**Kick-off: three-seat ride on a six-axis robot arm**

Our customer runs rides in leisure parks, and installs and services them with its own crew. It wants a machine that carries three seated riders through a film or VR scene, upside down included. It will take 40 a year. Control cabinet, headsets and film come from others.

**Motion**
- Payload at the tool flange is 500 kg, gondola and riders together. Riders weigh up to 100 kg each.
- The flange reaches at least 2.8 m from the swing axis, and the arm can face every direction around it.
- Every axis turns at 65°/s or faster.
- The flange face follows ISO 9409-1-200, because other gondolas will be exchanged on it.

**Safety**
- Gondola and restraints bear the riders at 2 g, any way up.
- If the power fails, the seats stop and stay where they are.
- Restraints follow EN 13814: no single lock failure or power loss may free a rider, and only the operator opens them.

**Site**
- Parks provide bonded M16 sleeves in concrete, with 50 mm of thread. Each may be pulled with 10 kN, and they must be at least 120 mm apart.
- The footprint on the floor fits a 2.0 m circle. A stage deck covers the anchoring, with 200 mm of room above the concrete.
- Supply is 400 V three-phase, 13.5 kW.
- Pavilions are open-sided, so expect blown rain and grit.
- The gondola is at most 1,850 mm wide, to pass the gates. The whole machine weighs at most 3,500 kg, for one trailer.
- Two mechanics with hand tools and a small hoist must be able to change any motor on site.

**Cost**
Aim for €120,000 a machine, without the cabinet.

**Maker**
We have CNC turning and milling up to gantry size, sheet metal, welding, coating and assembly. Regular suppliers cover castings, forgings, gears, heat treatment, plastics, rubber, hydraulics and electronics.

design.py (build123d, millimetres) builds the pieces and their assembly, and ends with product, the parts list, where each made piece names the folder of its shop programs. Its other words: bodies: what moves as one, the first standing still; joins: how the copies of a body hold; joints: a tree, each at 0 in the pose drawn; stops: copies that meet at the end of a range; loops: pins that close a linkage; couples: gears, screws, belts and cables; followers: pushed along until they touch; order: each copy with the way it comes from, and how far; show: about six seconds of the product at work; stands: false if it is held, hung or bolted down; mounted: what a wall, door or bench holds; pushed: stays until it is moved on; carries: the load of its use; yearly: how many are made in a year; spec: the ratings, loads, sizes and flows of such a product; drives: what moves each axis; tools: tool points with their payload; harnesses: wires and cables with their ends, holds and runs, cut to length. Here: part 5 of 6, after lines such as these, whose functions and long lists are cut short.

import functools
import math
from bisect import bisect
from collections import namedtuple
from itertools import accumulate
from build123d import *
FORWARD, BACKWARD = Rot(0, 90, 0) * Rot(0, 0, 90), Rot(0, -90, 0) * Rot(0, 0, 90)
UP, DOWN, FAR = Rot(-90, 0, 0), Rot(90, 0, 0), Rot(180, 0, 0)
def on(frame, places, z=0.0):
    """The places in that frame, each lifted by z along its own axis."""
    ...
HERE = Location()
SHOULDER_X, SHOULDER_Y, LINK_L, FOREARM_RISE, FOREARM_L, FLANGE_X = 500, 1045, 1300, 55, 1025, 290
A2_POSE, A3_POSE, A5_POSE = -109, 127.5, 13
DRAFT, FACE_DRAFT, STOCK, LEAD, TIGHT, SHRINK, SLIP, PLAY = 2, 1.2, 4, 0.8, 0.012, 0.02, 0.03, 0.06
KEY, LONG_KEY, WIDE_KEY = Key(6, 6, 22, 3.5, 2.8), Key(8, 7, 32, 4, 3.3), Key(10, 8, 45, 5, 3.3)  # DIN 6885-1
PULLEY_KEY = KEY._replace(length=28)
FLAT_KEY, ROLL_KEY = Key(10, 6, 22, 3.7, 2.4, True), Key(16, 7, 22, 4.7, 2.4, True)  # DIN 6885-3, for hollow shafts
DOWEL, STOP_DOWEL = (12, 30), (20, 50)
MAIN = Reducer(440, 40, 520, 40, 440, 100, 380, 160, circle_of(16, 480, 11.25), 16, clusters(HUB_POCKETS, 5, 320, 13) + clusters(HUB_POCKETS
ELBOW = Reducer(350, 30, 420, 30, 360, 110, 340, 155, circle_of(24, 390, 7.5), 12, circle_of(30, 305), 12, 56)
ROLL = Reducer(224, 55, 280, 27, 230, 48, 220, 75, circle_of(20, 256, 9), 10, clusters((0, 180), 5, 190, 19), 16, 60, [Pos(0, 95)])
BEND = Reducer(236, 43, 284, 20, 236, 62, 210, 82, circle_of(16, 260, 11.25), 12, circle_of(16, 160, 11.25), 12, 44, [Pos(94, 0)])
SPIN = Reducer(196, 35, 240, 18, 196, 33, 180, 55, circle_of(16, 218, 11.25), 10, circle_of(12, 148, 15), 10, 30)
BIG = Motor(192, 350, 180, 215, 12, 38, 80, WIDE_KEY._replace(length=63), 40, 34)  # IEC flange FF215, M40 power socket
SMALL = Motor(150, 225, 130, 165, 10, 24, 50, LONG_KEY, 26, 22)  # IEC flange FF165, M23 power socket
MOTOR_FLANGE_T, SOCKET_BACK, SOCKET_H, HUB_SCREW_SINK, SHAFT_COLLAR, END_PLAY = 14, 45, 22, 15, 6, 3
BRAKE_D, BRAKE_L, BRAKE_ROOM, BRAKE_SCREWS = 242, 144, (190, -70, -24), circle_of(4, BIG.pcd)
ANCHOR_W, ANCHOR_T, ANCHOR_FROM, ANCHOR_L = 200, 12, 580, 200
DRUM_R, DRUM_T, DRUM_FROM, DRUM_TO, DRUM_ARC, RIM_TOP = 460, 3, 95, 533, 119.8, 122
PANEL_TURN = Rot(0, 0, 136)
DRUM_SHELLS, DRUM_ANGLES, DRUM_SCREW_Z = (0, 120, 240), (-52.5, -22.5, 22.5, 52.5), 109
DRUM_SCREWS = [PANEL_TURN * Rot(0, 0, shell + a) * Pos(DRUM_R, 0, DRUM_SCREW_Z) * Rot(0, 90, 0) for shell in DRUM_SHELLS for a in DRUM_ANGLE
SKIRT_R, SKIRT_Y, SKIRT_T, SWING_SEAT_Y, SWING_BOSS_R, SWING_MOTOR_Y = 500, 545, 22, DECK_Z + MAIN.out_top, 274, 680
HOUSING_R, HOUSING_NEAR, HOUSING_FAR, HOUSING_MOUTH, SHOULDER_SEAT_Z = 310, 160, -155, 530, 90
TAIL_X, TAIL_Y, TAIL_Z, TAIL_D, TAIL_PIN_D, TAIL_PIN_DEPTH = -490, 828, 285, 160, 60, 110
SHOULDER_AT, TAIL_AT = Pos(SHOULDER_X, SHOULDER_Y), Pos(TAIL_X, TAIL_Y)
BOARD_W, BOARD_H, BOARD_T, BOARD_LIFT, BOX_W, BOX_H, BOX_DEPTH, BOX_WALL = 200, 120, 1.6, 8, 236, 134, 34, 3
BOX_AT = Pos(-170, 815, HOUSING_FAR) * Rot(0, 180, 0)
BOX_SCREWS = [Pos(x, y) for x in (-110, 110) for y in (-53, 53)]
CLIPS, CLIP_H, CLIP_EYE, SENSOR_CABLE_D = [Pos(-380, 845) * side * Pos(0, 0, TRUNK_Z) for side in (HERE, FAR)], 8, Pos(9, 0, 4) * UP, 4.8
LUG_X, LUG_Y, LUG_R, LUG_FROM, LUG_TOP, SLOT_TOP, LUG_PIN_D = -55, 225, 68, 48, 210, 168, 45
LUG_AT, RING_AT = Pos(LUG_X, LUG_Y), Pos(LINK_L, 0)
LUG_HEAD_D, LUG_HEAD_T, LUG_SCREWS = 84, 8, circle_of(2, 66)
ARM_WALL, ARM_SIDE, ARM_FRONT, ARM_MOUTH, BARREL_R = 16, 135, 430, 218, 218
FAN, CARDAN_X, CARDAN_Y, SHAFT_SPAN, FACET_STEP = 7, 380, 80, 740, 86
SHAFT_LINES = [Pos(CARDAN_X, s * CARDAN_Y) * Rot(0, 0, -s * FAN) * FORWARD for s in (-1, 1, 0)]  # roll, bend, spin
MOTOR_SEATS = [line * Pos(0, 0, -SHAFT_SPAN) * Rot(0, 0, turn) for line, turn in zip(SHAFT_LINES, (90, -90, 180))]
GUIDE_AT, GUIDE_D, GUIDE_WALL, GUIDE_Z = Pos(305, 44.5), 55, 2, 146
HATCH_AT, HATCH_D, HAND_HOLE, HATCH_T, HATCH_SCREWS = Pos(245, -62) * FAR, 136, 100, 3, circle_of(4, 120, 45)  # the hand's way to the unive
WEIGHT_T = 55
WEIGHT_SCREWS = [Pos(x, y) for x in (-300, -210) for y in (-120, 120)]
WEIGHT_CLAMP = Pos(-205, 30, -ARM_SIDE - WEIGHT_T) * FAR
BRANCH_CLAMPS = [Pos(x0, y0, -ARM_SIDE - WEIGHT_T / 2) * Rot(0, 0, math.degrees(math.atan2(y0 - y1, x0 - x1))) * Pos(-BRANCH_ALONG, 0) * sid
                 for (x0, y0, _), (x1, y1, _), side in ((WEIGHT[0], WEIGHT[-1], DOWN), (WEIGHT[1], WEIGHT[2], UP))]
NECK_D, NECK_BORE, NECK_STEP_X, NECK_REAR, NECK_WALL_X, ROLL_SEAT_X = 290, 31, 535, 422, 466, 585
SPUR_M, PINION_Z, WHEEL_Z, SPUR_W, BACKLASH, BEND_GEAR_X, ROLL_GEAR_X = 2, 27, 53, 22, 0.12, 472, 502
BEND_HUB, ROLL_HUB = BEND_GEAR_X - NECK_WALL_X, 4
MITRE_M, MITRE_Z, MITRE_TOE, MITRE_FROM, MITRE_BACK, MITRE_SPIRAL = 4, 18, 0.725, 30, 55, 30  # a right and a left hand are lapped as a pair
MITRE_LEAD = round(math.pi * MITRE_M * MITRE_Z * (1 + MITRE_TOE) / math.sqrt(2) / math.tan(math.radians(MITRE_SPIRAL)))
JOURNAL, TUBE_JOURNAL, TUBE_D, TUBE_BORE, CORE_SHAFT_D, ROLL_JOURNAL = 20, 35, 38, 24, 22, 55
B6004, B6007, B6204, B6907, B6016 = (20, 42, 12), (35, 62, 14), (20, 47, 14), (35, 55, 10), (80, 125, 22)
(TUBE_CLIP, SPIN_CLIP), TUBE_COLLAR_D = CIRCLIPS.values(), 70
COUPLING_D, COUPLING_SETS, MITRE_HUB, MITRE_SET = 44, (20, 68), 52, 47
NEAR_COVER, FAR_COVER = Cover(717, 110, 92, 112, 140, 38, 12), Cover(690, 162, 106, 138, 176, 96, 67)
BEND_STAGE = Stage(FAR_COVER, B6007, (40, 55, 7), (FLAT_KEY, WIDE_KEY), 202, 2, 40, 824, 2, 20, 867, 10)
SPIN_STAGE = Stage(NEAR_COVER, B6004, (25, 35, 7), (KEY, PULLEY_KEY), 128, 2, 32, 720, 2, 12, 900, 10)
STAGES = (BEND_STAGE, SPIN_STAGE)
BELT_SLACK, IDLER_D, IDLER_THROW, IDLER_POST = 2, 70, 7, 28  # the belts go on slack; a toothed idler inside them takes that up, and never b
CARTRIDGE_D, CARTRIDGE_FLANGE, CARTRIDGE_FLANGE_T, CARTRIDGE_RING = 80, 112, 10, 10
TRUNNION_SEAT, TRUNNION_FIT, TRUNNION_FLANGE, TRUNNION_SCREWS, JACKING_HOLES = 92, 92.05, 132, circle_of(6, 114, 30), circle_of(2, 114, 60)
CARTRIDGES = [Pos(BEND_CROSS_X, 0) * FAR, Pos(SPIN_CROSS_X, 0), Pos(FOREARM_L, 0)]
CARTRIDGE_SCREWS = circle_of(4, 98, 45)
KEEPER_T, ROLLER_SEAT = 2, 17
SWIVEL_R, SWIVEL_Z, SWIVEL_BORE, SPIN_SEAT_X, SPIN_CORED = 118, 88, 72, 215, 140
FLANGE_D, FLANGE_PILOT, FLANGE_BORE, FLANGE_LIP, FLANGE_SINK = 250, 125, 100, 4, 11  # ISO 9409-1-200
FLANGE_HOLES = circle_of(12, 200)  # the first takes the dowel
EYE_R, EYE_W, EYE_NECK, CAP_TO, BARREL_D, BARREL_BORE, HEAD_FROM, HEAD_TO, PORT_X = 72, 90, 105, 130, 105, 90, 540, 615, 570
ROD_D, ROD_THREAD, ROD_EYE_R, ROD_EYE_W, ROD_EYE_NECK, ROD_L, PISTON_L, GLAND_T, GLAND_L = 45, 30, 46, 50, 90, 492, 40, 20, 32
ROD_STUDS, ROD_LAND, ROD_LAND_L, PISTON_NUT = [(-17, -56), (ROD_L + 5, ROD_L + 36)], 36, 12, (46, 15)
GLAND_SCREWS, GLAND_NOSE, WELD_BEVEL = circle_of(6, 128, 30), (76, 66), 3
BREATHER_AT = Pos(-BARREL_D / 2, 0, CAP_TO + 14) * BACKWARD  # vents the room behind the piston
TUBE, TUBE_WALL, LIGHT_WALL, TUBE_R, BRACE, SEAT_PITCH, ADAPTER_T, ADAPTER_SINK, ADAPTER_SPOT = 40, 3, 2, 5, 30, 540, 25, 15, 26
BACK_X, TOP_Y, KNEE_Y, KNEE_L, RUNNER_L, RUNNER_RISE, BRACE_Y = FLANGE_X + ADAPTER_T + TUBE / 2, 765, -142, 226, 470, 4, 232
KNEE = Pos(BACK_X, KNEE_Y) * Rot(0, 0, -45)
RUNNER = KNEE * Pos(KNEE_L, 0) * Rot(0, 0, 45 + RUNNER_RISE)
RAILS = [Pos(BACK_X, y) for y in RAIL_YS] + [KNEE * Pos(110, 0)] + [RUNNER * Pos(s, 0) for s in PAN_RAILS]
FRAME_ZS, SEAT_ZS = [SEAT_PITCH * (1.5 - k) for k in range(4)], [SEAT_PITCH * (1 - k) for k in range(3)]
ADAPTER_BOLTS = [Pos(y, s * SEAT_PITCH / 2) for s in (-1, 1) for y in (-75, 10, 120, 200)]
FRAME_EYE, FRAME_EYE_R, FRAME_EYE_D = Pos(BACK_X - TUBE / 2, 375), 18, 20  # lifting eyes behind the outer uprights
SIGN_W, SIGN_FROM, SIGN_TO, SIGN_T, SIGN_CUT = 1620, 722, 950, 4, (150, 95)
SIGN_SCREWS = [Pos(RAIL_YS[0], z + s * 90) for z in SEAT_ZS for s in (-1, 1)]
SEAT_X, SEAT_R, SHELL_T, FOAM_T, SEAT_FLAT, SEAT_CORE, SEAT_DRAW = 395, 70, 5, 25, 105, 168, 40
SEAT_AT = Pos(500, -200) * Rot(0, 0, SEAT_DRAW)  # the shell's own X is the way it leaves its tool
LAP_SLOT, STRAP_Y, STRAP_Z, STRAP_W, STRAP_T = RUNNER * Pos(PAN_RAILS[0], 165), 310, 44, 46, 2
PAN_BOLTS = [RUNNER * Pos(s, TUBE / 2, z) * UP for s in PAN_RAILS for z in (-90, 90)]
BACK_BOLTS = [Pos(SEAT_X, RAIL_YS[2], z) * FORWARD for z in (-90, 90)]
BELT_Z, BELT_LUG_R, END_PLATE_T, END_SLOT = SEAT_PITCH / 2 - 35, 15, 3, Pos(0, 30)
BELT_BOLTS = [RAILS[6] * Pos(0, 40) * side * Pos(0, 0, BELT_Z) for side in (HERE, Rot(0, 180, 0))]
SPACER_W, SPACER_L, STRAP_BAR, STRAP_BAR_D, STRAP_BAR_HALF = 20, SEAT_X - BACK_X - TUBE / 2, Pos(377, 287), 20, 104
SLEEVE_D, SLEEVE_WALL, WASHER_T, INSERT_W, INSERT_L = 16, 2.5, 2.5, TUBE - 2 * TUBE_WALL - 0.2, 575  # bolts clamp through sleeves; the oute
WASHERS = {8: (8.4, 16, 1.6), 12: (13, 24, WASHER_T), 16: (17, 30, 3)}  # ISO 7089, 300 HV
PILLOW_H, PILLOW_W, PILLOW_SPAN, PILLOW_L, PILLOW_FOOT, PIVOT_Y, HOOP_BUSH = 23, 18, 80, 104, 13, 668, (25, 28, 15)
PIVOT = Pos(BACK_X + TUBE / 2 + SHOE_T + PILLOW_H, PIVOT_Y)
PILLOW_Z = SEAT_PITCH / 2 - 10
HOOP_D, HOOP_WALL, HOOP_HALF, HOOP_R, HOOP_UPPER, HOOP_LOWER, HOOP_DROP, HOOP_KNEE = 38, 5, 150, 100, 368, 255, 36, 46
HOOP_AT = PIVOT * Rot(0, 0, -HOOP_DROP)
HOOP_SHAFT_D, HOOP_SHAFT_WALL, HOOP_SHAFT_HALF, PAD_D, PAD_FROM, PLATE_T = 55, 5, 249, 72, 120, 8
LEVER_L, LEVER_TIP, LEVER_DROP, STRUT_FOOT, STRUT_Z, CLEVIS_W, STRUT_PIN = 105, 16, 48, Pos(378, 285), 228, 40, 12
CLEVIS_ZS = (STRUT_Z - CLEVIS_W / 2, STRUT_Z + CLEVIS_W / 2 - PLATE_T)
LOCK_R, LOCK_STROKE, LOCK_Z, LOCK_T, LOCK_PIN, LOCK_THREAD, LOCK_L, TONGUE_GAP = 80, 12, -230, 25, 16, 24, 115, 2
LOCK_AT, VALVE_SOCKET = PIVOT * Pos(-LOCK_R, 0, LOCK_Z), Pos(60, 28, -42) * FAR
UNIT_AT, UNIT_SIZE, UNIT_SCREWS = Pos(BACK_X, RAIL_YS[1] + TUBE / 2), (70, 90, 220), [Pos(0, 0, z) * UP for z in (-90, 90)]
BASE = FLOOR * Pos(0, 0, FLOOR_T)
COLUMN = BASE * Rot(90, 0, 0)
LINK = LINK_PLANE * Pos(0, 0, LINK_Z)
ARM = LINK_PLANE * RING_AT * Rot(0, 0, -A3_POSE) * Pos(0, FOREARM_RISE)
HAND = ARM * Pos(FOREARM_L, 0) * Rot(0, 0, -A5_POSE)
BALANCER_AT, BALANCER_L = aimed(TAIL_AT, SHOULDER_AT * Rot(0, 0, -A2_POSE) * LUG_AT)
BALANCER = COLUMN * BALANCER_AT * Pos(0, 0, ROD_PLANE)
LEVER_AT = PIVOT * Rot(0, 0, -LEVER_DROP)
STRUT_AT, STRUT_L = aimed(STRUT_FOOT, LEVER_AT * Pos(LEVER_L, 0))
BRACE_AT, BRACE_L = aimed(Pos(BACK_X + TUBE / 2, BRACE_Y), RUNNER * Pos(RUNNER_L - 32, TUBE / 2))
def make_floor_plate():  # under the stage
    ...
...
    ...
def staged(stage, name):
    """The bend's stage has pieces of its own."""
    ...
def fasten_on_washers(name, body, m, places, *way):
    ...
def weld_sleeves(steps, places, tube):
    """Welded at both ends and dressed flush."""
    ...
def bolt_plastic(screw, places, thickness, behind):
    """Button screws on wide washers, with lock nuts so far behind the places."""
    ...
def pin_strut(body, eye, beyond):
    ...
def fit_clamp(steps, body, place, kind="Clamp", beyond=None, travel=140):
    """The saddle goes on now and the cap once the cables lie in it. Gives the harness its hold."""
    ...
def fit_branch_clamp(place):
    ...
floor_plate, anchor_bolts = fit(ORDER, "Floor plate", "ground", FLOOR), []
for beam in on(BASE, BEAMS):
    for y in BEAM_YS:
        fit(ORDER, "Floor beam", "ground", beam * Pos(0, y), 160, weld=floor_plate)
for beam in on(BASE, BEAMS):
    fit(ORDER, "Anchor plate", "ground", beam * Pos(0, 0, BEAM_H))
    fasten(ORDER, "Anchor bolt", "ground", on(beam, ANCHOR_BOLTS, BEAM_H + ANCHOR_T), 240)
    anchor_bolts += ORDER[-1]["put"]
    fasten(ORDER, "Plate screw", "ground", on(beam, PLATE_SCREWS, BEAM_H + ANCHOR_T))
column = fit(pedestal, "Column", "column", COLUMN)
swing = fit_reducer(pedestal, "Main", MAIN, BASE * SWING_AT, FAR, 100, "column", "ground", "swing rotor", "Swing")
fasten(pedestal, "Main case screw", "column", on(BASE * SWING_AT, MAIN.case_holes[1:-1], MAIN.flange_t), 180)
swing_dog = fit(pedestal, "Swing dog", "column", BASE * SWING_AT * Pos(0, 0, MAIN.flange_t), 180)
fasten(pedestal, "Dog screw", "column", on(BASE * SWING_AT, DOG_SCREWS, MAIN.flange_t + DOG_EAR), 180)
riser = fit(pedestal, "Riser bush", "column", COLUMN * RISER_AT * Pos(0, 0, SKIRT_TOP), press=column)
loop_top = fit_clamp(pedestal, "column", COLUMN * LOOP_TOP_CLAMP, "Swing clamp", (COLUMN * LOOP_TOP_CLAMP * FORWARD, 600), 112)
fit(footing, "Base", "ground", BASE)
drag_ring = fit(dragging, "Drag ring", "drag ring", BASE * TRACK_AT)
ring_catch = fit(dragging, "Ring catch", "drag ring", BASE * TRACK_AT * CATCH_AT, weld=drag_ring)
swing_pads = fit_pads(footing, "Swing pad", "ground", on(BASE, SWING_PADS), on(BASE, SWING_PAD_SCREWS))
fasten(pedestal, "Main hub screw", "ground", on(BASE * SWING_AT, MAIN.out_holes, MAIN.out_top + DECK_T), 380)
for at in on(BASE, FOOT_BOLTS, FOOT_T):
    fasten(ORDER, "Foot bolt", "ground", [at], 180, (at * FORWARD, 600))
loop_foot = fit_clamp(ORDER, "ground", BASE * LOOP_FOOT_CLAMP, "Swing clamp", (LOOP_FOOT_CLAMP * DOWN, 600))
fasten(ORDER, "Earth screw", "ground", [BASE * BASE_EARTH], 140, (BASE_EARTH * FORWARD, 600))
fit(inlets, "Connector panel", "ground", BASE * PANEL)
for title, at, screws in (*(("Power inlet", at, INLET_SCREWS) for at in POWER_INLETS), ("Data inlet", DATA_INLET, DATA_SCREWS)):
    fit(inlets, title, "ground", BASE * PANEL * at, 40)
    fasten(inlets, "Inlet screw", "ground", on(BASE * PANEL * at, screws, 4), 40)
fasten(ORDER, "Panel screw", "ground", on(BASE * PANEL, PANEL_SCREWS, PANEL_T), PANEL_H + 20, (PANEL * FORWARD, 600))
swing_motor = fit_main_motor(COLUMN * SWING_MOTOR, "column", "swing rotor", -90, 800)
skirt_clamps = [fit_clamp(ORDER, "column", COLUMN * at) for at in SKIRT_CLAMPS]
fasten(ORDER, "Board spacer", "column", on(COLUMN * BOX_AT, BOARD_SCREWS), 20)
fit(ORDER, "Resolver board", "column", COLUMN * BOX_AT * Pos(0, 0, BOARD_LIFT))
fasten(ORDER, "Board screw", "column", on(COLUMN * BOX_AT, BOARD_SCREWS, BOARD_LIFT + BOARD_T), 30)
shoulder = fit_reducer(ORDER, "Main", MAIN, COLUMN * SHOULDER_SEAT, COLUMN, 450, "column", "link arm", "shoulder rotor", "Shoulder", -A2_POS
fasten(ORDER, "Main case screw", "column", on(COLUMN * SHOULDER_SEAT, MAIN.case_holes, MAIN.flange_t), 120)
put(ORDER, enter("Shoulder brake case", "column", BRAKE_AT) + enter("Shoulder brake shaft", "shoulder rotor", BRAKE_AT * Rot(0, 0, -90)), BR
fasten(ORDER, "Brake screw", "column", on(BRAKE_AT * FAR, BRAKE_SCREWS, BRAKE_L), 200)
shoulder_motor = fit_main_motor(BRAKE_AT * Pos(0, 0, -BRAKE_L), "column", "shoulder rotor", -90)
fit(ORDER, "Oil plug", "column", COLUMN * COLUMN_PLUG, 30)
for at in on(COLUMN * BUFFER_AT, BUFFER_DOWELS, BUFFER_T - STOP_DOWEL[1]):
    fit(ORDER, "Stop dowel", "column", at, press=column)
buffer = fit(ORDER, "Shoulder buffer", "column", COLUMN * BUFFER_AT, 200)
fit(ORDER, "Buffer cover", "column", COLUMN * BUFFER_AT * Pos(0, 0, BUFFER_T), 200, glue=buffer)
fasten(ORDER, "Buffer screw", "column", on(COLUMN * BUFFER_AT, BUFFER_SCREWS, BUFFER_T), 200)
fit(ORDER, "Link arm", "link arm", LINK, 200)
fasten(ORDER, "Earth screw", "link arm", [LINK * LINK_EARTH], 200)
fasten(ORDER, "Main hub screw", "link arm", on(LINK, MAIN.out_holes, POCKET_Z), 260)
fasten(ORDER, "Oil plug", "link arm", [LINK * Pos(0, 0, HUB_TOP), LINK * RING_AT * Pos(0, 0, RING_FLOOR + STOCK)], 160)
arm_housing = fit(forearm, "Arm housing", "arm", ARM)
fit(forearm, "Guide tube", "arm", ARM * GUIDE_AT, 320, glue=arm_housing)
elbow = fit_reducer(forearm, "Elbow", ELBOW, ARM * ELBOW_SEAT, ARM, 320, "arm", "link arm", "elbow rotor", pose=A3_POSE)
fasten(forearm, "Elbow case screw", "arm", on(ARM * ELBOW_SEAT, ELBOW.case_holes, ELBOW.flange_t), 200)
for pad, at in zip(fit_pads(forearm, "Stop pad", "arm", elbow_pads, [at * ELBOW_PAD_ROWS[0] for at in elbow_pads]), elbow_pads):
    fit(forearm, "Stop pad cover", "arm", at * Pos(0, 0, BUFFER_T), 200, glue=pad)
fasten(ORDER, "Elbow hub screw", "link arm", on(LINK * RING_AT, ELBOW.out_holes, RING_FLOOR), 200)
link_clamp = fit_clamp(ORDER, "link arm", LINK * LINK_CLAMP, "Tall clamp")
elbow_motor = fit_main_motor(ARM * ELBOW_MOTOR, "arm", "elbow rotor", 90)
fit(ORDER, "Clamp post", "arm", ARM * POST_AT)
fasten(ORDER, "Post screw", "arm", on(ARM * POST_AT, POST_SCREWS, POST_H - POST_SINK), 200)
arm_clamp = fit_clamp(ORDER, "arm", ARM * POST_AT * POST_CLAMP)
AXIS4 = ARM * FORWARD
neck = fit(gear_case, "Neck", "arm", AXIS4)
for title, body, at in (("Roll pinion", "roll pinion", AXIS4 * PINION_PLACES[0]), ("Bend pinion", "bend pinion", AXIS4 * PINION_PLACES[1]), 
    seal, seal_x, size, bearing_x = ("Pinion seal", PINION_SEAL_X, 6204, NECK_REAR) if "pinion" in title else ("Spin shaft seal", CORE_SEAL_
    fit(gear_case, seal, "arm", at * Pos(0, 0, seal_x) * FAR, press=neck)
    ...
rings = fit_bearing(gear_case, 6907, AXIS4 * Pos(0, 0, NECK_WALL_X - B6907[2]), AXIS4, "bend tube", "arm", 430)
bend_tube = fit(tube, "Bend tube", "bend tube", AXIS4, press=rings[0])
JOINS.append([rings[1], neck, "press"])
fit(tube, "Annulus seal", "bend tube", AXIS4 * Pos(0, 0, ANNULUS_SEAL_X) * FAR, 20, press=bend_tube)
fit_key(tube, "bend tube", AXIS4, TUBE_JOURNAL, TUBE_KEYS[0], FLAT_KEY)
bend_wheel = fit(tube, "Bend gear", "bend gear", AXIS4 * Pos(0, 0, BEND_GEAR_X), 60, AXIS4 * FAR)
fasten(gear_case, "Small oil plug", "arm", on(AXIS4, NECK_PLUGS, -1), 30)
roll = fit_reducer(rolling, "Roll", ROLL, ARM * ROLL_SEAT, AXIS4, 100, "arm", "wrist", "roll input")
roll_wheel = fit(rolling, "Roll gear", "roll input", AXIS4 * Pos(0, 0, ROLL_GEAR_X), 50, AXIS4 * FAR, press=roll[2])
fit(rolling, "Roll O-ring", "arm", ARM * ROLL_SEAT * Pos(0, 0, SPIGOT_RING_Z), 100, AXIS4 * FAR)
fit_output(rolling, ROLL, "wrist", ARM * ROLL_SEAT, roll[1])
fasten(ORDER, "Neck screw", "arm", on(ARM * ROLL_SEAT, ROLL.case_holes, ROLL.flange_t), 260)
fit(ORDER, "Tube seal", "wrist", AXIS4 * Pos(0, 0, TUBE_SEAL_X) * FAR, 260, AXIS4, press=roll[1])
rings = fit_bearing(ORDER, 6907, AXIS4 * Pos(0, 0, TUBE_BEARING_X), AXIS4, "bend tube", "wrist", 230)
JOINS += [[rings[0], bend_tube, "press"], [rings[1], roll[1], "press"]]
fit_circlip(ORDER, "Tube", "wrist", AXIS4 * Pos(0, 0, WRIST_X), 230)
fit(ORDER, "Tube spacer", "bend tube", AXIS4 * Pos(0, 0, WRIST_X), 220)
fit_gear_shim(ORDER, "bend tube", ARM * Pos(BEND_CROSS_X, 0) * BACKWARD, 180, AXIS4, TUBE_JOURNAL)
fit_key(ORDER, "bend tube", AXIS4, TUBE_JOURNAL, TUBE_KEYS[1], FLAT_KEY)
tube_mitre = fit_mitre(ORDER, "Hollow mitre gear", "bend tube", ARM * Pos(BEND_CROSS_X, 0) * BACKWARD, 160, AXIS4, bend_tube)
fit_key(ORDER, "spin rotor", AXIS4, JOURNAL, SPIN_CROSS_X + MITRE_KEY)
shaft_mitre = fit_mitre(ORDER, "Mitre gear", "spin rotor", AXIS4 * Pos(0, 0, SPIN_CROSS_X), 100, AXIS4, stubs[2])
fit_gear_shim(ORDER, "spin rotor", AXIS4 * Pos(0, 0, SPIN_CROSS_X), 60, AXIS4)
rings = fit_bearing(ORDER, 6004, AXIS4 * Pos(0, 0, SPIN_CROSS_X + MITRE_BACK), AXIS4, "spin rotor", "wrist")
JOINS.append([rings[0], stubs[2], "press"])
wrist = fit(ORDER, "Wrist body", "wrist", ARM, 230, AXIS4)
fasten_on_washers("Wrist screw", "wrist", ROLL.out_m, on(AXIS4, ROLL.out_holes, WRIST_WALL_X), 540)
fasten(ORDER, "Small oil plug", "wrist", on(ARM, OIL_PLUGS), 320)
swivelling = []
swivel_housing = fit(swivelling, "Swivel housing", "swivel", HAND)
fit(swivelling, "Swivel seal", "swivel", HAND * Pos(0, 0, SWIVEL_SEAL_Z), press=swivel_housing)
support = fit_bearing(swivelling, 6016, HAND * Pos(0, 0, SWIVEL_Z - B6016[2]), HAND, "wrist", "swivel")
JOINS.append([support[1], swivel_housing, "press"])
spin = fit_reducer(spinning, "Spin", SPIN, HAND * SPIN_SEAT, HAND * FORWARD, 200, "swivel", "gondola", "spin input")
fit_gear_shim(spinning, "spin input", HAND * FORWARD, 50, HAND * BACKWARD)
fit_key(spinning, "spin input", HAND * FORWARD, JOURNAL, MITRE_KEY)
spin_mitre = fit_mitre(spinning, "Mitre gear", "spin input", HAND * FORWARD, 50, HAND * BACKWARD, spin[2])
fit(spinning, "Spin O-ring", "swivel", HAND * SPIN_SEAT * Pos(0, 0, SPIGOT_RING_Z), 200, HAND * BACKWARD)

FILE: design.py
fasten(swivelling, "Spin case screw", "swivel", on(HAND * SPIN_SEAT, SPIN.case_holes, SPIN.flange_t), 100)
fasten(swivelling, "Small oil plug", "swivel", on(HAND, SWIVEL_PLUGS, -2), 30)
mount(ORDER, "swivel", swivelling, AXIS4, 300)
bending = []
bend = fit_reducer(bending, "Bend", BEND, ARM * BEND_SEAT, ARM * FAR, 100, "wrist", "swivel", "bend input", pose=-A5_POSE)
fit_output(bending, BEND, "swivel", ARM * BEND_SEAT * Rot(0, 0, -A5_POSE), bend[1])
mount(ORDER, "bend reducer", bending, ARM * FAR, 130)
fasten(ORDER, "Bend case screw", "wrist", [at * FAR for at in on(ARM * BEND_SEAT, BEND.case_holes)])
fasten(ORDER, "Bend hub screw", "swivel", on(HAND * FAR, BEND.out_holes, FAR_COVER.bay + BEND.flange_t + BEND.spigot_l - HUB_SCREW_SINK), 160)
CROSS_SHAFTS = list(zip(("bend cross shaft", "spin cross shaft", "spin idler"), on(ARM, CARTRIDGES), (*STAGES, SPIN_STAGE)))
mitres, belt_shafts = [], [("bend input", ARM * CARTRIDGES[2] * FAR, BEND_STAGE, bend[2])]
for body, at, stage in CROSS_SHAFTS:
    group, turning, (journal, _, width) = [], HAND if body == "spin idler" else at, stage.bearing
    size, gear = (6007, "Left hollow mitre gear") if stage is BEND_STAGE else (6004, "Left mitre gear")
    trunnion = body == "spin idler"
    cartridge = fit(group, "Swivel cartridge" if trunnion else staged(stage, "Cartridge"), "wrist", at, press=[wrist, support[0]] * trunnion)
    fit(group, "Swivel shim" if trunnion else "Cartridge shim", "wrist", at * Pos(0, 0, stage.cover.bay), 100, at * FAR)
    if not trunnion:
        fit(group, "Cartridge O-ring", "wrist", at * Pos(0, 0, stage.cover.bay - CARTRIDGE_RING), 100, at * FAR)
    fit(group, staged(stage, "Cross shaft seal"), "wrist", at * Pos(0, 0, MITRE_BACK + width + 2), 40, at * FAR, press=cartridge)
    inner = fit_bearing(group, size, at * Pos(0, 0, MITRE_BACK), at * FAR, body, "wrist")
    shaft = fit(group, staged(stage, "Cross shaft"), body, turning, 180, press=inner[0])
    outer = fit_bearing(group, size, at * Pos(0, 0, stage.top - width), at, body, "wrist", 80)
    JOINS += [[outer[0], shaft, "press"], [inner[1], cartridge, "press"], [outer[1], cartridge, "press"]]
    fit_gear_shim(group, body, turning, 50, at * FAR, journal)
    for z, key in cross_keys(stage):
        fit_key(group, body, turning, journal, z, key)
    mitres.append(fit_mitre(group, gear, body, turning, 50, at * FAR, shaft))
    mount(ORDER, body, group, at, 160)
    ORDER[-1] |= {"lead": -MITRE_LEAD, "at": spot(at)}  # the spiral teeth turn into mesh
    title, screws = ("Swivel cartridge screw", TRUNNION_SCREWS) if trunnion else ("Cartridge screw", CARTRIDGE_SCREWS)
    fasten(ORDER, title, "wrist", on(at, screws, stage.cover.bay + CARTRIDGE_FLANGE_T), 140)
    belt_shafts.append((body, turning, stage, shaft))
pulleys, belts, rollers = {}, [], []
for axis, (side, stage) in zip(("Bend", "Spin"), SIDES):
    pair, (start, end, last) = [shaft for shaft in belt_shafts if shaft[2] is stage], pulley_levels(stage)
    for lift in (Pos(0, 0, k * (end - stage.top)) for k in range(stage.belts)):
        for body, at, _, shaft in pair:
            pulleys.setdefault(body, []).append(fit(ORDER, staged(stage, "Pulley"), body, at * lift, 80, press=shaft))
        belts.append(fit(ORDER, axis + " belt", "wrist", ARM * CARTRIDGES[STAGES.index(stage)] * lift * Pos(0, 0, start + 1), 80))
    for body, at, *_ in pair:
        fit(ORDER, staged(stage, "Pulley keeper"), body, at * Pos(0, 0, last), 20)
        fit(ORDER, "Keeper screw", body, at * Pos(0, 0, last + KEEPER_T), 30)
    at, body = ARM * side * tensioner(stage), axis.lower() + " roller"
    put(ORDER, enter(staged(stage, "Tension eccentric"), "wrist", at) + enter(staged(stage, "Tension roller"), body, at * Pos(IDLER_THROW, 0)), at, 130)
    fit(ORDER, "Tension screw", "wrist", at * Pos(0, 0, stage.cover.bay + ROLLER_SEAT), 150)
    rollers.append((body, at * Pos(IDLER_THROW, 0, (start + last) / 2)))
for title, (side, (cover, *_)) in zip(("Far wrist cover", "Near wrist cover"), SIDES):
    fit(ORDER, title, "wrist", ARM * side * Pos(0, 0, cover.cheek))
    fasten(ORDER, title + " screw", "wrist", on(ARM * side, cover_screws(cover), cover.cheek + cover.seat), 120)
TOOL = HAND * Pos(FLANGE_X, 0) * FORWARD
tool_flange = fit(ORDER, "Tool flange", "gondola", TOOL * Pos(0, 0, -FLANGE_T))
fasten(ORDER, "Flange screw", "gondola", on(TOOL, SPIN.out_holes, -FLANGE_SINK))

# Each wrist motor is coupled to its drive shaft on the bench; a hand through the hatch leads the shaft into its universal joint
wrist_motors = []
for axis, line, at in zip(("roll", "bend", "spin"), on(ARM, SHAFT_LINES), on(ARM, MOTOR_SEATS)):
    group, keyed, body, coupling = [], [], axis + " rotor", line * Pos(0, 0, 8 - SHAFT_SPAN)
    wrist_motors.append(fit_motor(group, SMALL, at, "arm", body, at.inverse() * line * Pos(0, 0, -SHAFT_SPAN)))
    fit(group, "Coupling", body, coupling, 60)
    fit(keyed, "Drive shaft", body, line)
    fit_key(keyed, body, line, SMALL.shaft_d, DRIVE_KEYS[0], LONG_KEY)
    fit_key(keyed, body, line, JOURNAL, DRIVE_KEYS[1])
    mount(group, axis + " drive shaft", keyed, line, 60)
    fasten(group, "Set screw", body, [coupling * set_screw_at(SMALL.shaft_d - SLIP, z) for z in COUPLING_SETS], 30)
    mount(ORDER, axis + " drive", group, line * FAR, 760)
    screw_motor(SMALL, at, "arm")
fit(ORDER, "Hatch", "arm", ARM * HATCH_AT * Pos(0, 0, GUIDE_Z))
fasten(ORDER, "Hatch screw", "arm", on(ARM * HATCH_AT, HATCH_SCREWS, GUIDE_Z + HATCH_T))
fit(ORDER, "Oil plug", "arm", ARM * ARM_PLUG, 30)
fit(ORDER, "Counterweight", "arm", ARM, 400, ARM * FAR)
fasten(ORDER, "Counterweight screw", "arm", on(ARM * FAR, WEIGHT_SCREWS, ARM_SIDE + WEIGHT_T), 100)
branch_clamps = [fit_branch_clamp(at) for at in on(ARM, BRANCH_CLAMPS)]
weight_clamp = fit_clamp(ORDER, "arm", ARM * WEIGHT_CLAMP)

# The cable set is laid; its clamps and the drum are closed
ORDER += CLOSING
for turn in DRUM_SHELLS:
    at = BASE * PANEL_TURN * Rot(0, 0, turn)
    put(ORDER, enter("Drum shell" if turn else "Rear drum shell", "ground", at), at * FORWARD, 80, (at, 60), (at * FORWARD, 700))
fasten(ORDER, "Drum screw", "ground", on(BASE, DRUM_SCREWS, DRUM_T), 20, (BASE, 60))

# Counterbalance
BORE_AXIS, ROD_END = BALANCER * FORWARD, BALANCER * Pos(BALANCER_L, 0) * Rot(0, 0, 180)
ROD_AT, GLAND_AT = BORE_AXIS * Pos(0, 0, BALANCER_L - ROD_EYE_NECK - ROD_L), BORE_AXIS * Pos(0, 0, HEAD_TO)
cylinder, ram, packing = [], [], []
barrel = fit(cylinder, "Cylinder barrel", "cylinder", BORE_AXIS)
cylinder_head = fit(cylinder, "Cylinder head", "cylinder", BORE_AXIS, weld=barrel)  # MAG, pressure-tight on both faces; the front seam is ground flush
cylinder_base = fit(cylinder, "Cylinder base", "cylinder", BORE_AXIS, 30, BORE_AXIS * FAR, weld=barrel)
cylinder_eye = fit(cylinder, "Cylinder eye", "cylinder", BALANCER, 30, BORE_AXIS * FAR, weld=cylinder_base)
fit(cylinder, "Oil plug", "cylinder", BORE_AXIS * HEAD_PLUG, 40)
guard = fit(cylinder, "Vessel guard", "cylinder", BORE_AXIS, 250, BORE_AXIS * FORWARD, weld=[cylinder_head, cylinder_eye])
fit(cylinder, "Tail bush", "cylinder", BALANCER * Pos(0, 0, -EYE_W / 2), press=cylinder_eye)
fit(packing, "Gland", "cylinder", GLAND_AT)
fit(packing, "Gland seal", "cylinder", GLAND_AT * Pos(0, 0, GLAND_SEAL_Z - SEAL_W / 2), 30, GLAND_AT * FAR)
for title, (_, z, _) in zip(("Rod seal", "Guide ring", "Guide ring", "Rod wiper"), ROD_GROOVES):
    fit(packing, title, "cylinder", GLAND_AT * Pos(0, 0, z), 50, GLAND_AT * (FAR if title == "Rod seal" else HERE))
fit(ram, "Piston rod", "piston", ROD_AT)
mount(ram, "gland", packing, BORE_AXIS * FAR, 600)
fit(ram, "Rod O-ring", "piston", ROD_AT * Pos(0, 0, -ROD_LAND_L / 2), 60, ROD_AT * FAR)
fit(ram, "Piston", "piston", ROD_AT * Pos(0, 0, -PISTON_L), 60, ROD_AT * FAR)
fit(ram, "Piston nut", "piston", ROD_AT * Pos(0, 0, -PISTON_L) * FAR, 30)
fit(ram, "Piston seal", "piston", ROD_AT * Pos(0, 0, -(PISTON_L + SEAL_W) / 2), 50, ROD_AT * FAR)
mount(cylinder, "ram", ram, BORE_AXIS, 520)
fasten(cylinder, "Gland screw", "cylinder", on(GLAND_AT, GLAND_SCREWS, GLAND_T))
rod_eye = fit(cylinder, "Rod eye", "piston", ROD_END, 60, BORE_AXIS)
fit(cylinder, "Lug bush", "piston", ROD_END * Pos(0, 0, -ROD_EYE_W / 2), press=rod_eye)
fit(cylinder, "Set screw", "piston", ROD_END * ROD_EYE_SET * Pos(0, 0, ROD_THREAD / 2), 30)
for title, at in (("Breather", BREATHER_AT), ("Pressure gauge", GAUGE_AT), ("Fill valve", VALVE_AT), ("Safety valve", RELIEF_AT)):
    fit(cylinder, title, "cylinder", BORE_AXIS * at, 40)
fasten(cylinder, "Pressure switch", "cylinder", [BORE_AXIS * SWITCH_AT], 20, (BORE_AXIS * UP, 200))
for at, side in zip(VESSELS, (UP, DOWN)):
    fasten(cylinder, "Gas vessel", "cylinder", [BORE_AXIS * at], 18, (BORE_AXIS * side, 200))
fit(ORDER, "Tail pin", "column", COLUMN * TAIL_AT * Pos(0, 0, TAIL_Z), 110, press=column)
ORDER += [{"group": "counterbalance", "steps": cylinder}, {"put": ["@counterbalance"], "from": heading(COLUMN), "travel": 450, "turn": {"at": spot(BALANCER), "axis": heading(COLUMN), "angle": -12}}]
fit(ORDER, "Lug pin", "link arm", LINK * LUG_AT * Pos(0, 0, LUG_TOP), 160)
fasten(ORDER, "Lug pin screw", "link arm", on(LINK * LUG_AT, LUG_SCREWS, LUG_TOP + LUG_HEAD_T))
fit(ORDER, "Tail cap", "column", COLUMN * TAIL_AT * Pos(0, 0, TAIL_Z + TAIL_PIN_TOP))
fasten(ORDER, "Tail cap screw", "column", [COLUMN * TAIL_AT * Pos(0, 0, TAIL_Z + TAIL_PIN_TOP + PLATE_T)])
clips = [fit(ORDER, "Cable clip", "column", COLUMN * at, 20, COLUMN * UP) for at in CLIPS]
fasten(ORDER, "Clip screw", "column", on(COLUMN, CLIPS, CLIP_H), 20, (COLUMN * UP, 300))
fit(ORDER, "Board cover", "column", COLUMN * BOX_AT)
fasten(ORDER, "Board cover screw", "column", on(COLUMN * BOX_AT, BOX_SCREWS, BOX_DEPTH))

# Gondola frame: four side frames and three bays of rails, MAG welded in a jig
frame, bays, rails, uprights, cable_rails, tube_ends = [], [], [], [], [], []
for k, z in enumerate(FRAME_ZS):
    side, inner = HAND * Pos(0, 0, z), k in (1, 2)
    upright = fit(frame, "Inner upright" if inner else "Outer upright", "gondola", side * UPRIGHT_AT, 60, side * FAR, weld=rails[:5])
    knee_tube = fit(frame, "Inner knee" if inner else "Knee tube", "gondola", side * KNEE, 60, side * FAR, weld=[upright, *rails[5:6]])
    runner = fit(frame, "Inner runner" if inner else "Runner", "gondola", side * RUNNER, 60, side * FAR, weld=[knee_tube, *rails[6:]])
    fit(frame, "Brace", "gondola", side * BRACE_AT, 60, side * FAR, weld=[upright, runner])
    uprights.append(upright)
    fit(frame, "Pillow shoe", "gondola", side * Pos(BACK_X + TUBE / 2, PIVOT_Y) * FORWARD, weld=upright)
    if not inner:
        fit(frame, "Upright insert", "gondola", side * UPRIGHT_AT, INSERT_L + 15, side * UP, weld=upright)
        fit(frame, "Frame eye", "gondola", side * FRAME_EYE * Pos(0, 0, -PLATE_T / 2), 40, side * BACKWARD, weld=upright)
    tube_ends.append((side * RUNNER * Pos(RUNNER_L, 0) * FORWARD, runner, "Inner tube plug" if inner else "Tube plug"))
    if k < len(SEAT_ZS):
        bay = HAND * Pos(0, 0, SEAT_ZS[k])
        sleeves = [(0, on(TOOL, SIGN_SCREWS[2 * k:2 * k + 2], ADAPTER_T + TUBE)), (2, on(bay, BACK_BOLTS, -SPACER_L)), (6, on(bay, PAN_BOLTS[:2])), (7, on(bay, PAN_BOLTS[2:]))]
        sleeves += [(1, on(bay * UNIT_AT, UNIT_SCREWS))] * (k == 1)
        rails = [fit(frame, "Seat rail" if n in dict(sleeves) else "Rail", "gondola", bay * at * Rot(0, 0, -90 * (n in (0, 2))) * Pos(0, 0, -RAIL_CUT[0] / 2) * Rot(0, -90, 0),
                     60, side * FAR, weld=upright if n < 5 else knee_tube if n == 5 else runner) for n, at in enumerate(RAILS)]
        for n, places in sleeves:
            weld_sleeves(frame, places, rails[n])
        spacers = [fit(frame, "Seat spacer", "gondola", bay * Pos(0, 0, at.position.Z - SPACER_W / 2), 60, bay * FORWARD, weld=rails[2]) for at in BACK_BOLTS]
        fit(frame, "Strap bar", "gondola", bay * STRAP_BAR, 220, bay * FAR, weld=spacers)
        for at in BELT_BOLTS:
            fit(frame, "Belt lug", "gondola", bay * at * Pos(0, 0, -PLATE_T), 60, bay * at * UP, weld=rails[6])
        for lug_z in CLEVIS_ZS:
            fit(frame, "Strut lug", "gondola", bay * Pos(0, 0, lug_z), 60, bay * FORWARD, weld=rails[2])
        fit(frame, "Lock block", "gondola", bay * LOCK_AT, 80, bay * BACKWARD, weld=rails[0])
        fit(frame, "Belt anchor", "gondola", bay * RAILS[7] * Pos(0, 0, -PLATE_T / 2), 60, bay * RUNNER * DOWN, weld=rails[7])
        cable_rails.append(rails[1])
        bays.append(bay)
for tube_end, copy, title in tube_ends:
    fit(frame, title, "gondola", tube_end, 30, press=copy)
fit(ORDER, "Centring ring", "gondola", TOOL)
fit(ORDER, "Dowel", "gondola", TOOL * FLANGE_HOLES[0] * Pos(0, 0, -15), press=tool_flange)
fit(ORDER, "Adapter plate", "gondola", TOOL)
fasten_on_washers("Adapter screw", "gondola", 12, on(TOOL, FLANGE_HOLES[1:], ADAPTER_T - ADAPTER_SINK))
mount(ORDER, "gondola frame", frame, TOOL, 100)
fasten_on_washers("Frame screw", "gondola", 12, [at * FAR for at in on(TOOL, ADAPTER_BOLTS)], 55, (HAND * UP, 300))
restraint_unit, = enter("Restraint unit", "gondola", HAND * UNIT_AT)
put(ORDER, [restraint_unit], HAND * UP, 30, (TOOL, 700))
fasten(ORDER, "Button screw", "gondola", [at * FAR for at in on(HAND * UNIT_AT, UNIT_SCREWS, -TUBE)], 70, (TOOL, 100))
fit(ORDER, "Sign", "gondola", TOOL * Pos(0, 0, ADAPTER_T + TUBE))
bolt_plastic("Button screw", on(TOOL, SIGN_SCREWS, ADAPTER_T + TUBE), SIGN_T, TUBE)

# Seats and restraints
struts = [bay * STRUT_AT * Pos(0, 0, STRUT_Z) for bay in bays]
for n, strut in enumerate(struts, 1):
    put(ORDER, enter("Strut tube", f"strut {n}", strut) + enter("Strut rod", f"strut rod {n}", strut * Pos(STRUT_L, 0)), TOOL, 800)
    pin_strut("gondola", strut, (TOOL, 800))
for n, (bay, strut) in enumerate(zip(bays, struts), 1):
    lined = []
    shell = fit(lined, "Seat shell", "gondola", bay * SEAT_AT)
    for title, shift, side in (("Strap guide", 0, BACKWARD), ("Strap guide", -2 * STRAP_Z, BACKWARD), ("Near lap guide", 0, HERE), ("Far lap guide", 0, FAR)):
        fit(lined, title, "gondola", bay * SEAT_AT * Pos(0, 0, shift), 60, bay * SEAT_AT * side, glue=shell)
    mount(ORDER, f"seat {n}", lined, bay * SEAT_AT * FORWARD, 700)
    bolt_plastic("Button screw", on(bay, PAN_BOLTS), SHELL_T, TUBE)
    bolt_plastic("Backrest screw", on(bay, BACK_BOLTS), SHELL_T, SPACER_L + TUBE)
    fit(ORDER, "Seat cushion", "gondola", bay * SEAT_AT, 700, bay * SEAT_AT * FORWARD, glue=shell)  # by hook-and-loop tape, so that it peels off the bolts
    for at in on(bay, BELT_BOLTS):
        behind, below = (bay * RUNNER * BACKWARD, 60), (bay * RUNNER * DOWN, 300)
        put(ORDER, enter("Belt end plate", "gondola", at), *behind, below)
        put(ORDER, enter("Belt screw", "gondola", at * Pos(0, 0, END_PLATE_T)), at, 27, behind, (at * FAR, 24), below)
        fasten(ORDER, "Lock nut M10", "gondola", [at * Pos(0, 0, -PLATE_T) * FAR], 16, (at * BACKWARD, 100))
    ORDER.append({"put": enter("Seat harness", "gondola", bay), "in_place": "threaded"})
    group, body = [], f"hoop {n}"
    shaft = fit(group, "Hoop shaft", body, bay * HOOP_AT)
    for side in (HERE, FAR):
        fit(group, "Hoop journal", body, bay * HOOP_AT * side, 40, weld=shaft)
    fit(group, "Lock tongue", body, bay * PIVOT * Pos(0, 0, LOCK_Z - TONGUE_GAP - PLATE_T), 60, bay * FAR, weld=shaft)
    hoop = fit(group, "Hoop", body, bay * HOOP_AT, 80, bay * HOOP_AT * FORWARD, weld=shaft)
    for z in CLEVIS_ZS:
        fit(group, "Hoop lever", body, bay * LEVER_AT * Pos(0, 0, z), weld=shaft)
    group.append({"put": enter("Hoop pad", body, bay * HOOP_AT), "in_place": "poured"})
    JOINS.append([f"Hoop pad-{n}", hoop, "overmould"])
    for s in (-1, 1):
        fit(group, "Hoop plug", body, bay * HOOP_AT * Pos(HOOP_FROM, 0, s * HOOP_HALF) * BACKWARD, 30, press=hoop)
    for side in on(bay * PIVOT, (HERE, FAR), PILLOW_Z):
        bushed = []
        block = fit(bushed, "Pillow block", "gondola", side)
        fit(bushed, "Hoop bush", "gondola", side * Pos(0, 0, -HOOP_BUSH[2] / 2), 30, press=block)
        mount(group, block.lower(), bushed, side, 40)
    mount(ORDER, body, group, bay * FORWARD, 700)
    feet = [bay * PIVOT * Pos(-PILLOW_H, y * PILLOW_SPAN / 2, z * PILLOW_Z) * FORWARD for y in (-1, 1) for z in (-1, 1)]
    fasten_on_washers("Pillow screw", "gondola", 8, on(HERE, feet, PILLOW_FOOT))
    pin_strut(body, strut * Pos(STRUT_L, 0), (bay * UP, 500))
    lock = bay * LOCK_AT
    put(ORDER, enter("Plunger body", "gondola", lock) + enter("Plunger pin", f"plunger {n}", lock), lock, 60, (bay * BACKWARD, 400))

CAP_SCREWS = {"Main case screw": (16, 65), "Main hub screw": (16, 70), "Anchor bolt": (16, ANCHOR_L), "Counterweight screw": (16, 80), "Main motor screw": (12, 30),
              "Elbow case screw": (12, 50), "Elbow hub screw": (12, 55), "Wrist screw": (16, 65), "Tail cap screw": (12, 25), "Adapter screw": (12, 35),
              "Frame screw": (12, 50), "Wrist motor screw": (10, 30), "Neck screw": (10, 200), "Spin case screw": (10, 35), "Bend hub screw": (12, 130),
              "Flange screw": (10, 25), "Gland screw": (10, 40), "Clamp screw": (8, 70), "Tall clamp screw": (8, 110), "Post screw": (12, 200),
              "Panel screw": (8, 16), "Bend case screw": (12, 50), "Pillow screw": (8, 25), "Buffer screw": (16, 50), "Earth screw": (8, 12),
              "Lug pin screw": (6, 20), "Tension screw": (10, 35), "Cartridge screw": (6, 20), "Near wrist cover screw": (6, 25), "Board cover screw": (5, 45),
              "Inlet screw": (4, 8), "Board screw": (3, 16), "Dog screw": (16, 100), "Far wrist cover screw": (6, 80), "Hatch screw": (6, 16),
              "Clip screw": (5, 16), "Plate screw": (16, 40), "Brake screw": (12, BRAKE_L + 16), "Swivel cartridge screw": (8, 25), "Branch clamp screw": (6, 45)}

if __name__ == "__main__":
    def copies(name, piece):
        return [place * piece for place in PLACES[name]]

    assembly = Compound(children=[
        *copies("Floor plate", make_floor_plate()),  # Floor plate
        *copies("Column", make_column()),  # Column
        *copies("Main reducer case", make_reducer_case(MAIN)),  # Main reducer case
        *copies("Main reducer carrier", make_reducer_carrier(MAIN)),  # Main reducer carrier
        *copies("Swing reducer input", make_reducer_input(MAIN, SWING_SEAT_Y - SWING_MOTOR_Y)),  # Swing reducer input
        *copies("Main reducer main bearing", make_main_bearing(MAIN)),  # Main reducer main bearing
        *copies("Main reducer disc", make_cycloid_disc(MAIN)),  # Main reducer disc
        *copies("Main reducer seal", make_lip_seal(MAIN)),  # Main reducer seal
        *copies("Main case screw", make_screw(*CAP_SCREWS["Main case screw"])),  # Main case screw
        *copies("Riser bush", make_riser_bush()),  # Riser bush
        *copies("Swing clamp saddle", make_swing_clamp_saddle()),  # Swing clamp saddle
        *copies("Swing clamp cap", make_swing_clamp_cap()),  # Swing clamp cap
        *copies("Tall clamp screw", make_screw(*CAP_SCREWS["Tall clamp screw"])),  # Tall clamp screw
        *copies("Base", make_base()),  # Base
        *copies("Drag ring", make_drag_ring()),  # Drag ring
        *copies("Ring catch", make_ring_catch()),  # Ring catch
        *copies("Swing pad", make_swing_pad()),  # Swing pad
        *copies("Swing dog", make_swing_dog()),  # Swing dog
        *copies("Dog screw", make_screw(*CAP_SCREWS["Dog screw"])),  # Dog screw
        *copies("Pad screw", make_button_screw(6, 40)),  # Pad screw
        *copies("Main hub screw", make_screw(*CAP_SCREWS["Main hub screw"])),  # Main hub screw
        *copies("Foot bolt", make_hexagon_screw(20, 60)),  # Foot bolt
        *copies("Earth screw", make_screw(*CAP_SCREWS["Earth screw"])),  # Earth screw
        *copies("Connector panel", make_connector_panel()),  # Connector panel
        *copies("Power inlet", make_power_inlet()),  # Power inlet
        *copies("Inlet screw", make_screw(*CAP_SCREWS["Inlet screw"])),  # Inlet screw
        *copies("Data inlet", make_data_inlet()),  # Data inlet
        *copies("Panel screw", make_screw(*CAP_SCREWS["Panel screw"])),  # Panel screw
        *copies("Main motor stator", make_motor_stator(BIG)),  # Main motor stator
        *copies("Main motor rotor", make_motor_rotor(BIG)),  # Main motor rotor
        *copies("Main motor brake", make_motor_brake(BIG)),  # Main motor brake
        *copies("Main motor resolver", make_resolver(BIG)),  # Main motor resolver
        *copies("Main motor screw", make_screw(*CAP_SCREWS["Main motor screw"])),  # Main motor screw
        *copies("Clamp saddle", make_clamp_saddle()),  # Clamp saddle
        *copies("Clamp cap", make_clamp_cap()),  # Clamp cap
        *copies("Clamp screw", make_screw(*CAP_SCREWS["Clamp screw"])),  # Clamp screw
        *copies("Board spacer", make_ring(3.2, 6, BOARD_LIFT)),  # Board spacer
        *copies("Resolver board", make_resolver_board()),  # Resolver board
        *copies("Board screw", make_screw(*CAP_SCREWS["Board screw"])),  # Board screw
        *copies("Shoulder reducer input", make_reducer_input(MAIN, HOUSING_FAR - SHOULDER_SEAT_Z)),  # Shoulder reducer input
        *copies("Shoulder brake case", make_brake_case()),  # Shoulder brake case
        *copies("Shoulder brake shaft", make_brake_shaft()),  # Shoulder brake shaft
        *copies("Brake screw", make_screw(*CAP_SCREWS["Brake screw"])),  # Brake screw
        *copies("Oil plug", make_oil_plug(16)),  # Oil plug
        *copies("Shoulder buffer", make_shoulder_buffer()),  # Shoulder buffer
        *copies("Buffer cover", make_buffer_cover()),  # Buffer cover
        *copies("Stop pad", make_stop_pad()),  # Stop pad
        *copies("Stop pad cover", make_stop_pad_cover()),  # Stop pad cover
        *copies("Buffer screw", make_screw(*CAP_SCREWS["Buffer screw"])),  # Buffer screw
        *copies("Stop dowel", make_dowel(STOP_DOWEL)),  # Stop dowel
        *copies("Link arm", make_link_arm()),  # Link arm
        *copies("Arm housing", make_arm_housing()),  # Arm housing
        *copies("Guide tube", make_guide_tube()),  # Guide tube
        *copies("Elbow reducer case", make_reducer_case(ELBOW)),  # Elbow reducer case
        *copies("Elbow reducer carrier", make_reducer_carrier(ELBOW)),  # Elbow reducer carrier
        *copies("Elbow reducer input", make_reducer_input(ELBOW, -2 * ARM_SIDE)),  # Elbow reducer input
        *copies("Elbow reducer main bearing", make_main_bearing(ELBOW)),  # Elbow reducer main bearing
        *copies("Elbow reducer disc", make_cycloid_disc(ELBOW)),  # Elbow reducer disc
        *copies("Elbow reducer seal", make_lip_seal(ELBOW)),  # Elbow reducer seal
        *copies("Elbow case screw", make_screw(*CAP_SCREWS["Elbow case screw"])),  # Elbow case screw
        *copies("Elbow hub screw", make_screw(*CAP_SCREWS["Elbow hub screw"])),  # Elbow hub screw
        *copies("Tall clamp saddle", make_tall_clamp_saddle()),  # Tall clamp saddle
        *copies("Clamp post", make_clamp_post()),  # Clamp post
        *copies("Post screw", make_screw(*CAP_SCREWS["Post screw"])),  # Post screw
        *copies("Neck", make_neck()),  # Neck
        *copies("Bearing 6004 inner ring", make_inner_ring(B6004)),  # Bearing 6004 inner ring
        *copies("Bearing 6004 outer ring", make_outer_ring(B6004)),  # Bearing 6004 outer ring
        *copies("Bearing 6204 inner ring", make_inner_ring(B6204)),  # Bearing 6204 inner ring
        *copies("Bearing 6204 outer ring", make_outer_ring(B6204)),  # Bearing 6204 outer ring
        *copies("Bearing NJ204 inner ring", make_inner_ring(B6204)),  # Bearing NJ204 inner ring
        *copies("Bearing NJ204 outer ring", make_outer_ring(B6204)),  # Bearing NJ204 outer ring
        *copies("Pinion seal", make_shaft_seal(SHAFT_SEALS["Pinion seal"])),  # Pinion seal
        *copies("Spin shaft seal", make_shaft_seal(SHAFT_SEALS["Spin shaft seal"])),  # Spin shaft seal
        *copies("Annulus seal", make_shaft_seal(SHAFT_SEALS["Annulus seal"])),  # Annulus seal
        *copies("Tube seal", make_shaft_seal(SHAFT_SEALS["Tube seal"])),  # Tube seal
        *copies("Roll pinion", make_roll_pinion()),  # Roll pinion
        *copies("Key", make_key()),  # Key
        *copies("Cardan socket", make_cardan_half(False)),  # Cardan socket
        *copies("Cardan ball", make_cardan_half(True)),  # Cardan ball
        *copies("Bend pinion", make_bend_pinion()),  # Bend pinion
        *copies("Spin shaft", make_spin_shaft()),  # Spin shaft
        *copies("Bearing 6907 inner ring", make_inner_ring(B6907)),  # Bearing 6907 inner ring
        *copies("Bearing 6907 outer ring", make_outer_ring(B6907)),  # Bearing 6907 outer ring
        *copies("Bend tube", make_bend_tube()),  # Bend tube
        *copies("Bend gear", make_bend_gear()),  # Bend gear
        *copies("Flat key", make_key(FLAT_KEY)),  # Flat key
        *copies("Roll reducer case", make_reducer_case(ROLL)),  # Roll reducer case
        *copies("Roll reducer carrier", make_reducer_carrier(ROLL)),  # Roll reducer carrier
        *copies("Roll reducer input", make_reducer_input(ROLL, ROLL_GEAR_X - ROLL_HUB - ROLL_SEAT_X)),  # Roll reducer input
        *copies("Roll reducer main bearing", make_main_bearing(ROLL)),  # Roll reducer main bearing
        *copies("Roll reducer disc", make_cycloid_disc(ROLL)),  # Roll reducer disc
        *copies("Roll reducer seal", make_lip_seal(ROLL)),  # Roll reducer seal
        *copies("Roll gear", make_roll_gear()),  # Roll gear
        *copies("Roll O-ring", make_o_ring(O_RINGS["Roll O-ring"])),  # Roll O-ring
        *copies("Output O-ring", make_o_ring(O_RINGS["Output O-ring"])),  # Output O-ring
        *copies("Neck screw", make_screw(*CAP_SCREWS["Neck screw"])),  # Neck screw
        *copies("Tube bearing shim", make_bearing_shim(TUBE_CLIP)),  # Tube bearing shim
        *copies("Tube circlip", make_circlip(TUBE_CLIP)),  # Tube circlip
        *copies("Spin shaft bearing shim", make_bearing_shim(SPIN_CLIP)),  # Spin shaft bearing shim
        *copies("Spin shaft circlip", make_circlip(SPIN_CLIP)),  # Spin shaft circlip
        *copies("Tube spacer", make_tube_spacer()),  # Tube spacer
        *copies("Hollow mitre gear", make_hollow_mitre_gear()),  # Hollow mitre gear
        *copies("Set screw", make_set_screw()),  # Set screw
        *copies("Mitre gear", make_mitre_gear()),  # Mitre gear
        *copies("Wrist body", make_wrist_body()),  # Wrist body
        *copies("Washer M16", make_ring(*WASHERS[16])),  # Washer M16
        *copies("Wrist screw", make_screw(*CAP_SCREWS["Wrist screw"])),  # Wrist screw
        *copies("Small oil plug", make_oil_plug(10)),  # Small oil plug
        *copies("Swivel housing", make_swivel_housing()),  # Swivel housing
        *copies("Swivel seal", make_shaft_seal(SHAFT_SEALS["Swivel seal"])),  # Swivel seal
        *copies("Spin O-ring", make_o_ring(O_RINGS["Spin O-ring"])),  # Spin O-ring
        *copies("Bearing 6016 inner ring", make_inner_ring(B6016)),  # Bearing 6016 inner ring
        *copies("Bearing 6016 outer ring", make_outer_ring(B6016)),  # Bearing 6016 outer ring
        *copies("Spin reducer case", make_reducer_case(SPIN)),  # Spin reducer case
        *copies("Spin reducer carrier", make_reducer_carrier(SPIN)),  # Spin reducer carrier
        *copies("Spin reducer input", make_reducer_input(SPIN, MITRE_FROM - SPIN_SEAT_X)),  # Spin reducer input
        *copies("Spin reducer main bearing", make_main_bearing(SPIN)),  # Spin reducer main bearing
        *copies("Spin reducer disc", make_cycloid_disc(SPIN)),  # Spin reducer disc
        *copies("Spin reducer seal", make_lip_seal(SPIN)),  # Spin reducer seal
        *copies("Spin case screw", make_screw(*CAP_SCREWS["Spin case screw"])),  # Spin case screw
        *copies("Bend reducer case", make_reducer_case(BEND)),  # Bend reducer case
        *copies("Bend reducer carrier", make_reducer_carrier(BEND)),  # Bend reducer carrier
        *copies("Bend reducer input", make_reducer_input(BEND, BEND_INPUT_FROM)),  # Bend reducer input
        *copies("Bend reducer main bearing", make_main_bearing(BEND)),  # Bend reducer main bearing
        *copies("Bend reducer disc", make_cycloid_disc(BEND)),  # Bend reducer disc
        *copies("Bend reducer seal", make_lip_seal(BEND)),  # Bend reducer seal
        *copies("Bend case screw", make_screw(*CAP_SCREWS["Bend case screw"])),  # Bend case screw
        *copies("Bend hub screw", make_screw(*CAP_SCREWS["Bend hub screw"])),  # Bend hub screw
        *copies("Pulley", make_pulley()),  # Pulley
        *copies("Cartridge", make_cartridge()),  # Cartridge
        *copies("Cross shaft", make_cross_shaft()),  # Cross shaft
        *copies("Cross shaft seal", make_shaft_seal(SHAFT_SEALS["Cross shaft seal"])),  # Cross shaft seal
        *copies("Cartridge O-ring", make_o_ring(O_RINGS["Cartridge O-ring"])),  # Cartridge O-ring
        *copies("Bend pulley", make_bend_pulley()),  # Bend pulley
        *copies("Bend cartridge", make_bend_cartridge()),  # Bend cartridge
        *copies("Bend cross shaft", make_bend_cross_shaft()),  # Bend cross shaft
        *copies("Bend cross shaft seal", make_shaft_seal(SHAFT_SEALS["Bend cross shaft seal"])),  # Bend cross shaft seal
        *copies("Bearing 6007 inner ring", make_inner_ring(B6007)),  # Bearing 6007 inner ring
        *copies("Bearing 6007 outer ring", make_outer_ring(B6007)),  # Bearing 6007 outer ring
        *copies("Wide key", make_key(WIDE_KEY)),  # Wide key
        *copies("Cartridge screw", make_screw(*CAP_SCREWS["Cartridge screw"])),  # Cartridge screw
        *copies("Bend belt", make_belt(BEND_STAGE)),  # Bend belt
        *copies("Spin belt", make_belt(SPIN_STAGE)),  # Spin belt
        *copies("Pulley keeper", make_pulley_keeper()),  # Pulley keeper
        *copies("Bend pulley keeper", make_bend_pulley_keeper()),  # Bend pulley keeper
        *copies("Keeper screw", make_button_screw(6, 12)),  # Keeper screw
        *copies("Tension eccentric", make_tension_eccentric(SPIN_STAGE)),  # Tension eccentric
        *copies("Bend tension eccentric", make_tension_eccentric(BEND_STAGE)),  # Bend tension eccentric
        *copies("Tension roller", make_tension_roller(SPIN_STAGE)),  # Tension roller
        *copies("Bend tension roller", make_tension_roller(BEND_STAGE)),  # Bend tension roller
        *copies("Tension screw", make_screw(*CAP_SCREWS["Tension screw"])),  # Tension screw
        *copies("Pulley key", make_key(PULLEY_KEY)),  # Pulley key
        *copies("Swivel cartridge", make_swivel_cartridge()),  # Swivel cartridge
        *copies("Swivel cartridge screw", make_screw(*CAP_SCREWS["Swivel cartridge screw"])),  # Swivel cartridge screw
        *copies("Cartridge shim", make_cartridge_shim()),  # Cartridge shim
        *copies("Swivel shim", make_swivel_shim()),  # Swivel shim
        *copies("Gear shim", make_ring(*GEAR_SHIMS["Gear shim"])),  # Gear shim
        *copies("Hollow gear shim", make_ring(*GEAR_SHIMS["Hollow gear shim"])),  # Hollow gear shim
        *copies("Left mitre gear", make_left_mitre_gear()),  # Left mitre gear
        *copies("Left hollow mitre gear", make_left_hollow_mitre_gear()),  # Left hollow mitre gear
        *copies("Near wrist cover", make_near_wrist_cover()),  # Near wrist cover
        *copies("Near wrist cover screw", make_screw(*CAP_SCREWS["Near wrist cover screw"])),  # Near wrist cover screw
        *copies("Far wrist cover", make_far_wrist_cover()),  # Far wrist cover
        *copies("Far wrist cover screw", make_screw(*CAP_SCREWS["Far wrist cover screw"])),  # Far wrist cover screw
        *copies("Tool flange", make_tool_flange()),  # Tool flange
        *copies("Flange screw", make_screw(*CAP_SCREWS["Flange screw"])),  # Flange screw
        *copies("Drive shaft", make_drive_shaft()),  # Drive shaft
        *copies("Long key", make_key(LONG_KEY)),  # Long key
        *copies("Coupling", make_coupling()),  # Coupling
        *copies("Wrist motor stator", make_motor_stator(SMALL)),  # Wrist motor stator
        *copies("Wrist motor rotor", make_motor_rotor(SMALL)),  # Wrist motor rotor
        *copies("Wrist motor brake", make_motor_brake(SMALL)),  # Wrist motor brake
        *copies("Wrist motor resolver", make_resolver(SMALL)),  # Wrist motor resolver
        *copies("Wrist motor screw", make_screw(*CAP_SCREWS["Wrist motor screw"])),  # Wrist motor screw
        *copies("Hatch", make_hatch()),  # Hatch
        *copies("Hatch screw", make_screw(*CAP_SCREWS["Hatch screw"])),  # Hatch screw
        *copies("Counterweight", make_counterweight()),  # Counterweight
        *copies("Counterweight screw", make_screw(*CAP_SCREWS["Counterweight screw"])),  # Counterweight screw
        *copies("Branch clamp half", make_branch_clamp_half()),  # Branch clamp half
        *copies("Branch clamp screw", make_screw(*CAP_SCREWS["Branch clamp screw"])),  # Branch clamp screw
        *copies("Rear drum shell", make_rear_drum_shell()),  # Rear drum shell
        *copies("Drum shell", make_drum_shell()),  # Drum shell
        *copies("Drum screw", make_button_screw(6, 12)),  # Drum screw
        *copies("Floor beam", make_floor_beam()),  # Floor beam
        *copies("Anchor plate", make_anchor_plate()),  # Anchor plate
        *copies("Anchor bolt", make_screw(*CAP_SCREWS["Anchor bolt"])),  # Anchor bolt
        *copies("Plate screw", make_screw(*CAP_SCREWS["Plate screw"])),  # Plate screw
        *copies("Cylinder barrel", make_cylinder_barrel()),  # Cylinder barrel
        *copies("Cylinder head", make_cylinder_head()),  # Cylinder head
        *copies("Cylinder base", make_cylinder_base()),  # Cylinder base
        *copies("Cylinder eye", make_cylinder_eye()),  # Cylinder eye
        *copies("Vessel guard", make_vessel_guard()),  # Vessel guard
        *copies("Tail bush", make_ring(TAIL_PIN_D + PLAY, TAIL_PIN_D + 10 + PLAY, EYE_W)),  # Tail bush
        *copies("Piston rod", make_piston_rod()),  # Piston rod
        *copies("Piston", make_piston()),  # Piston
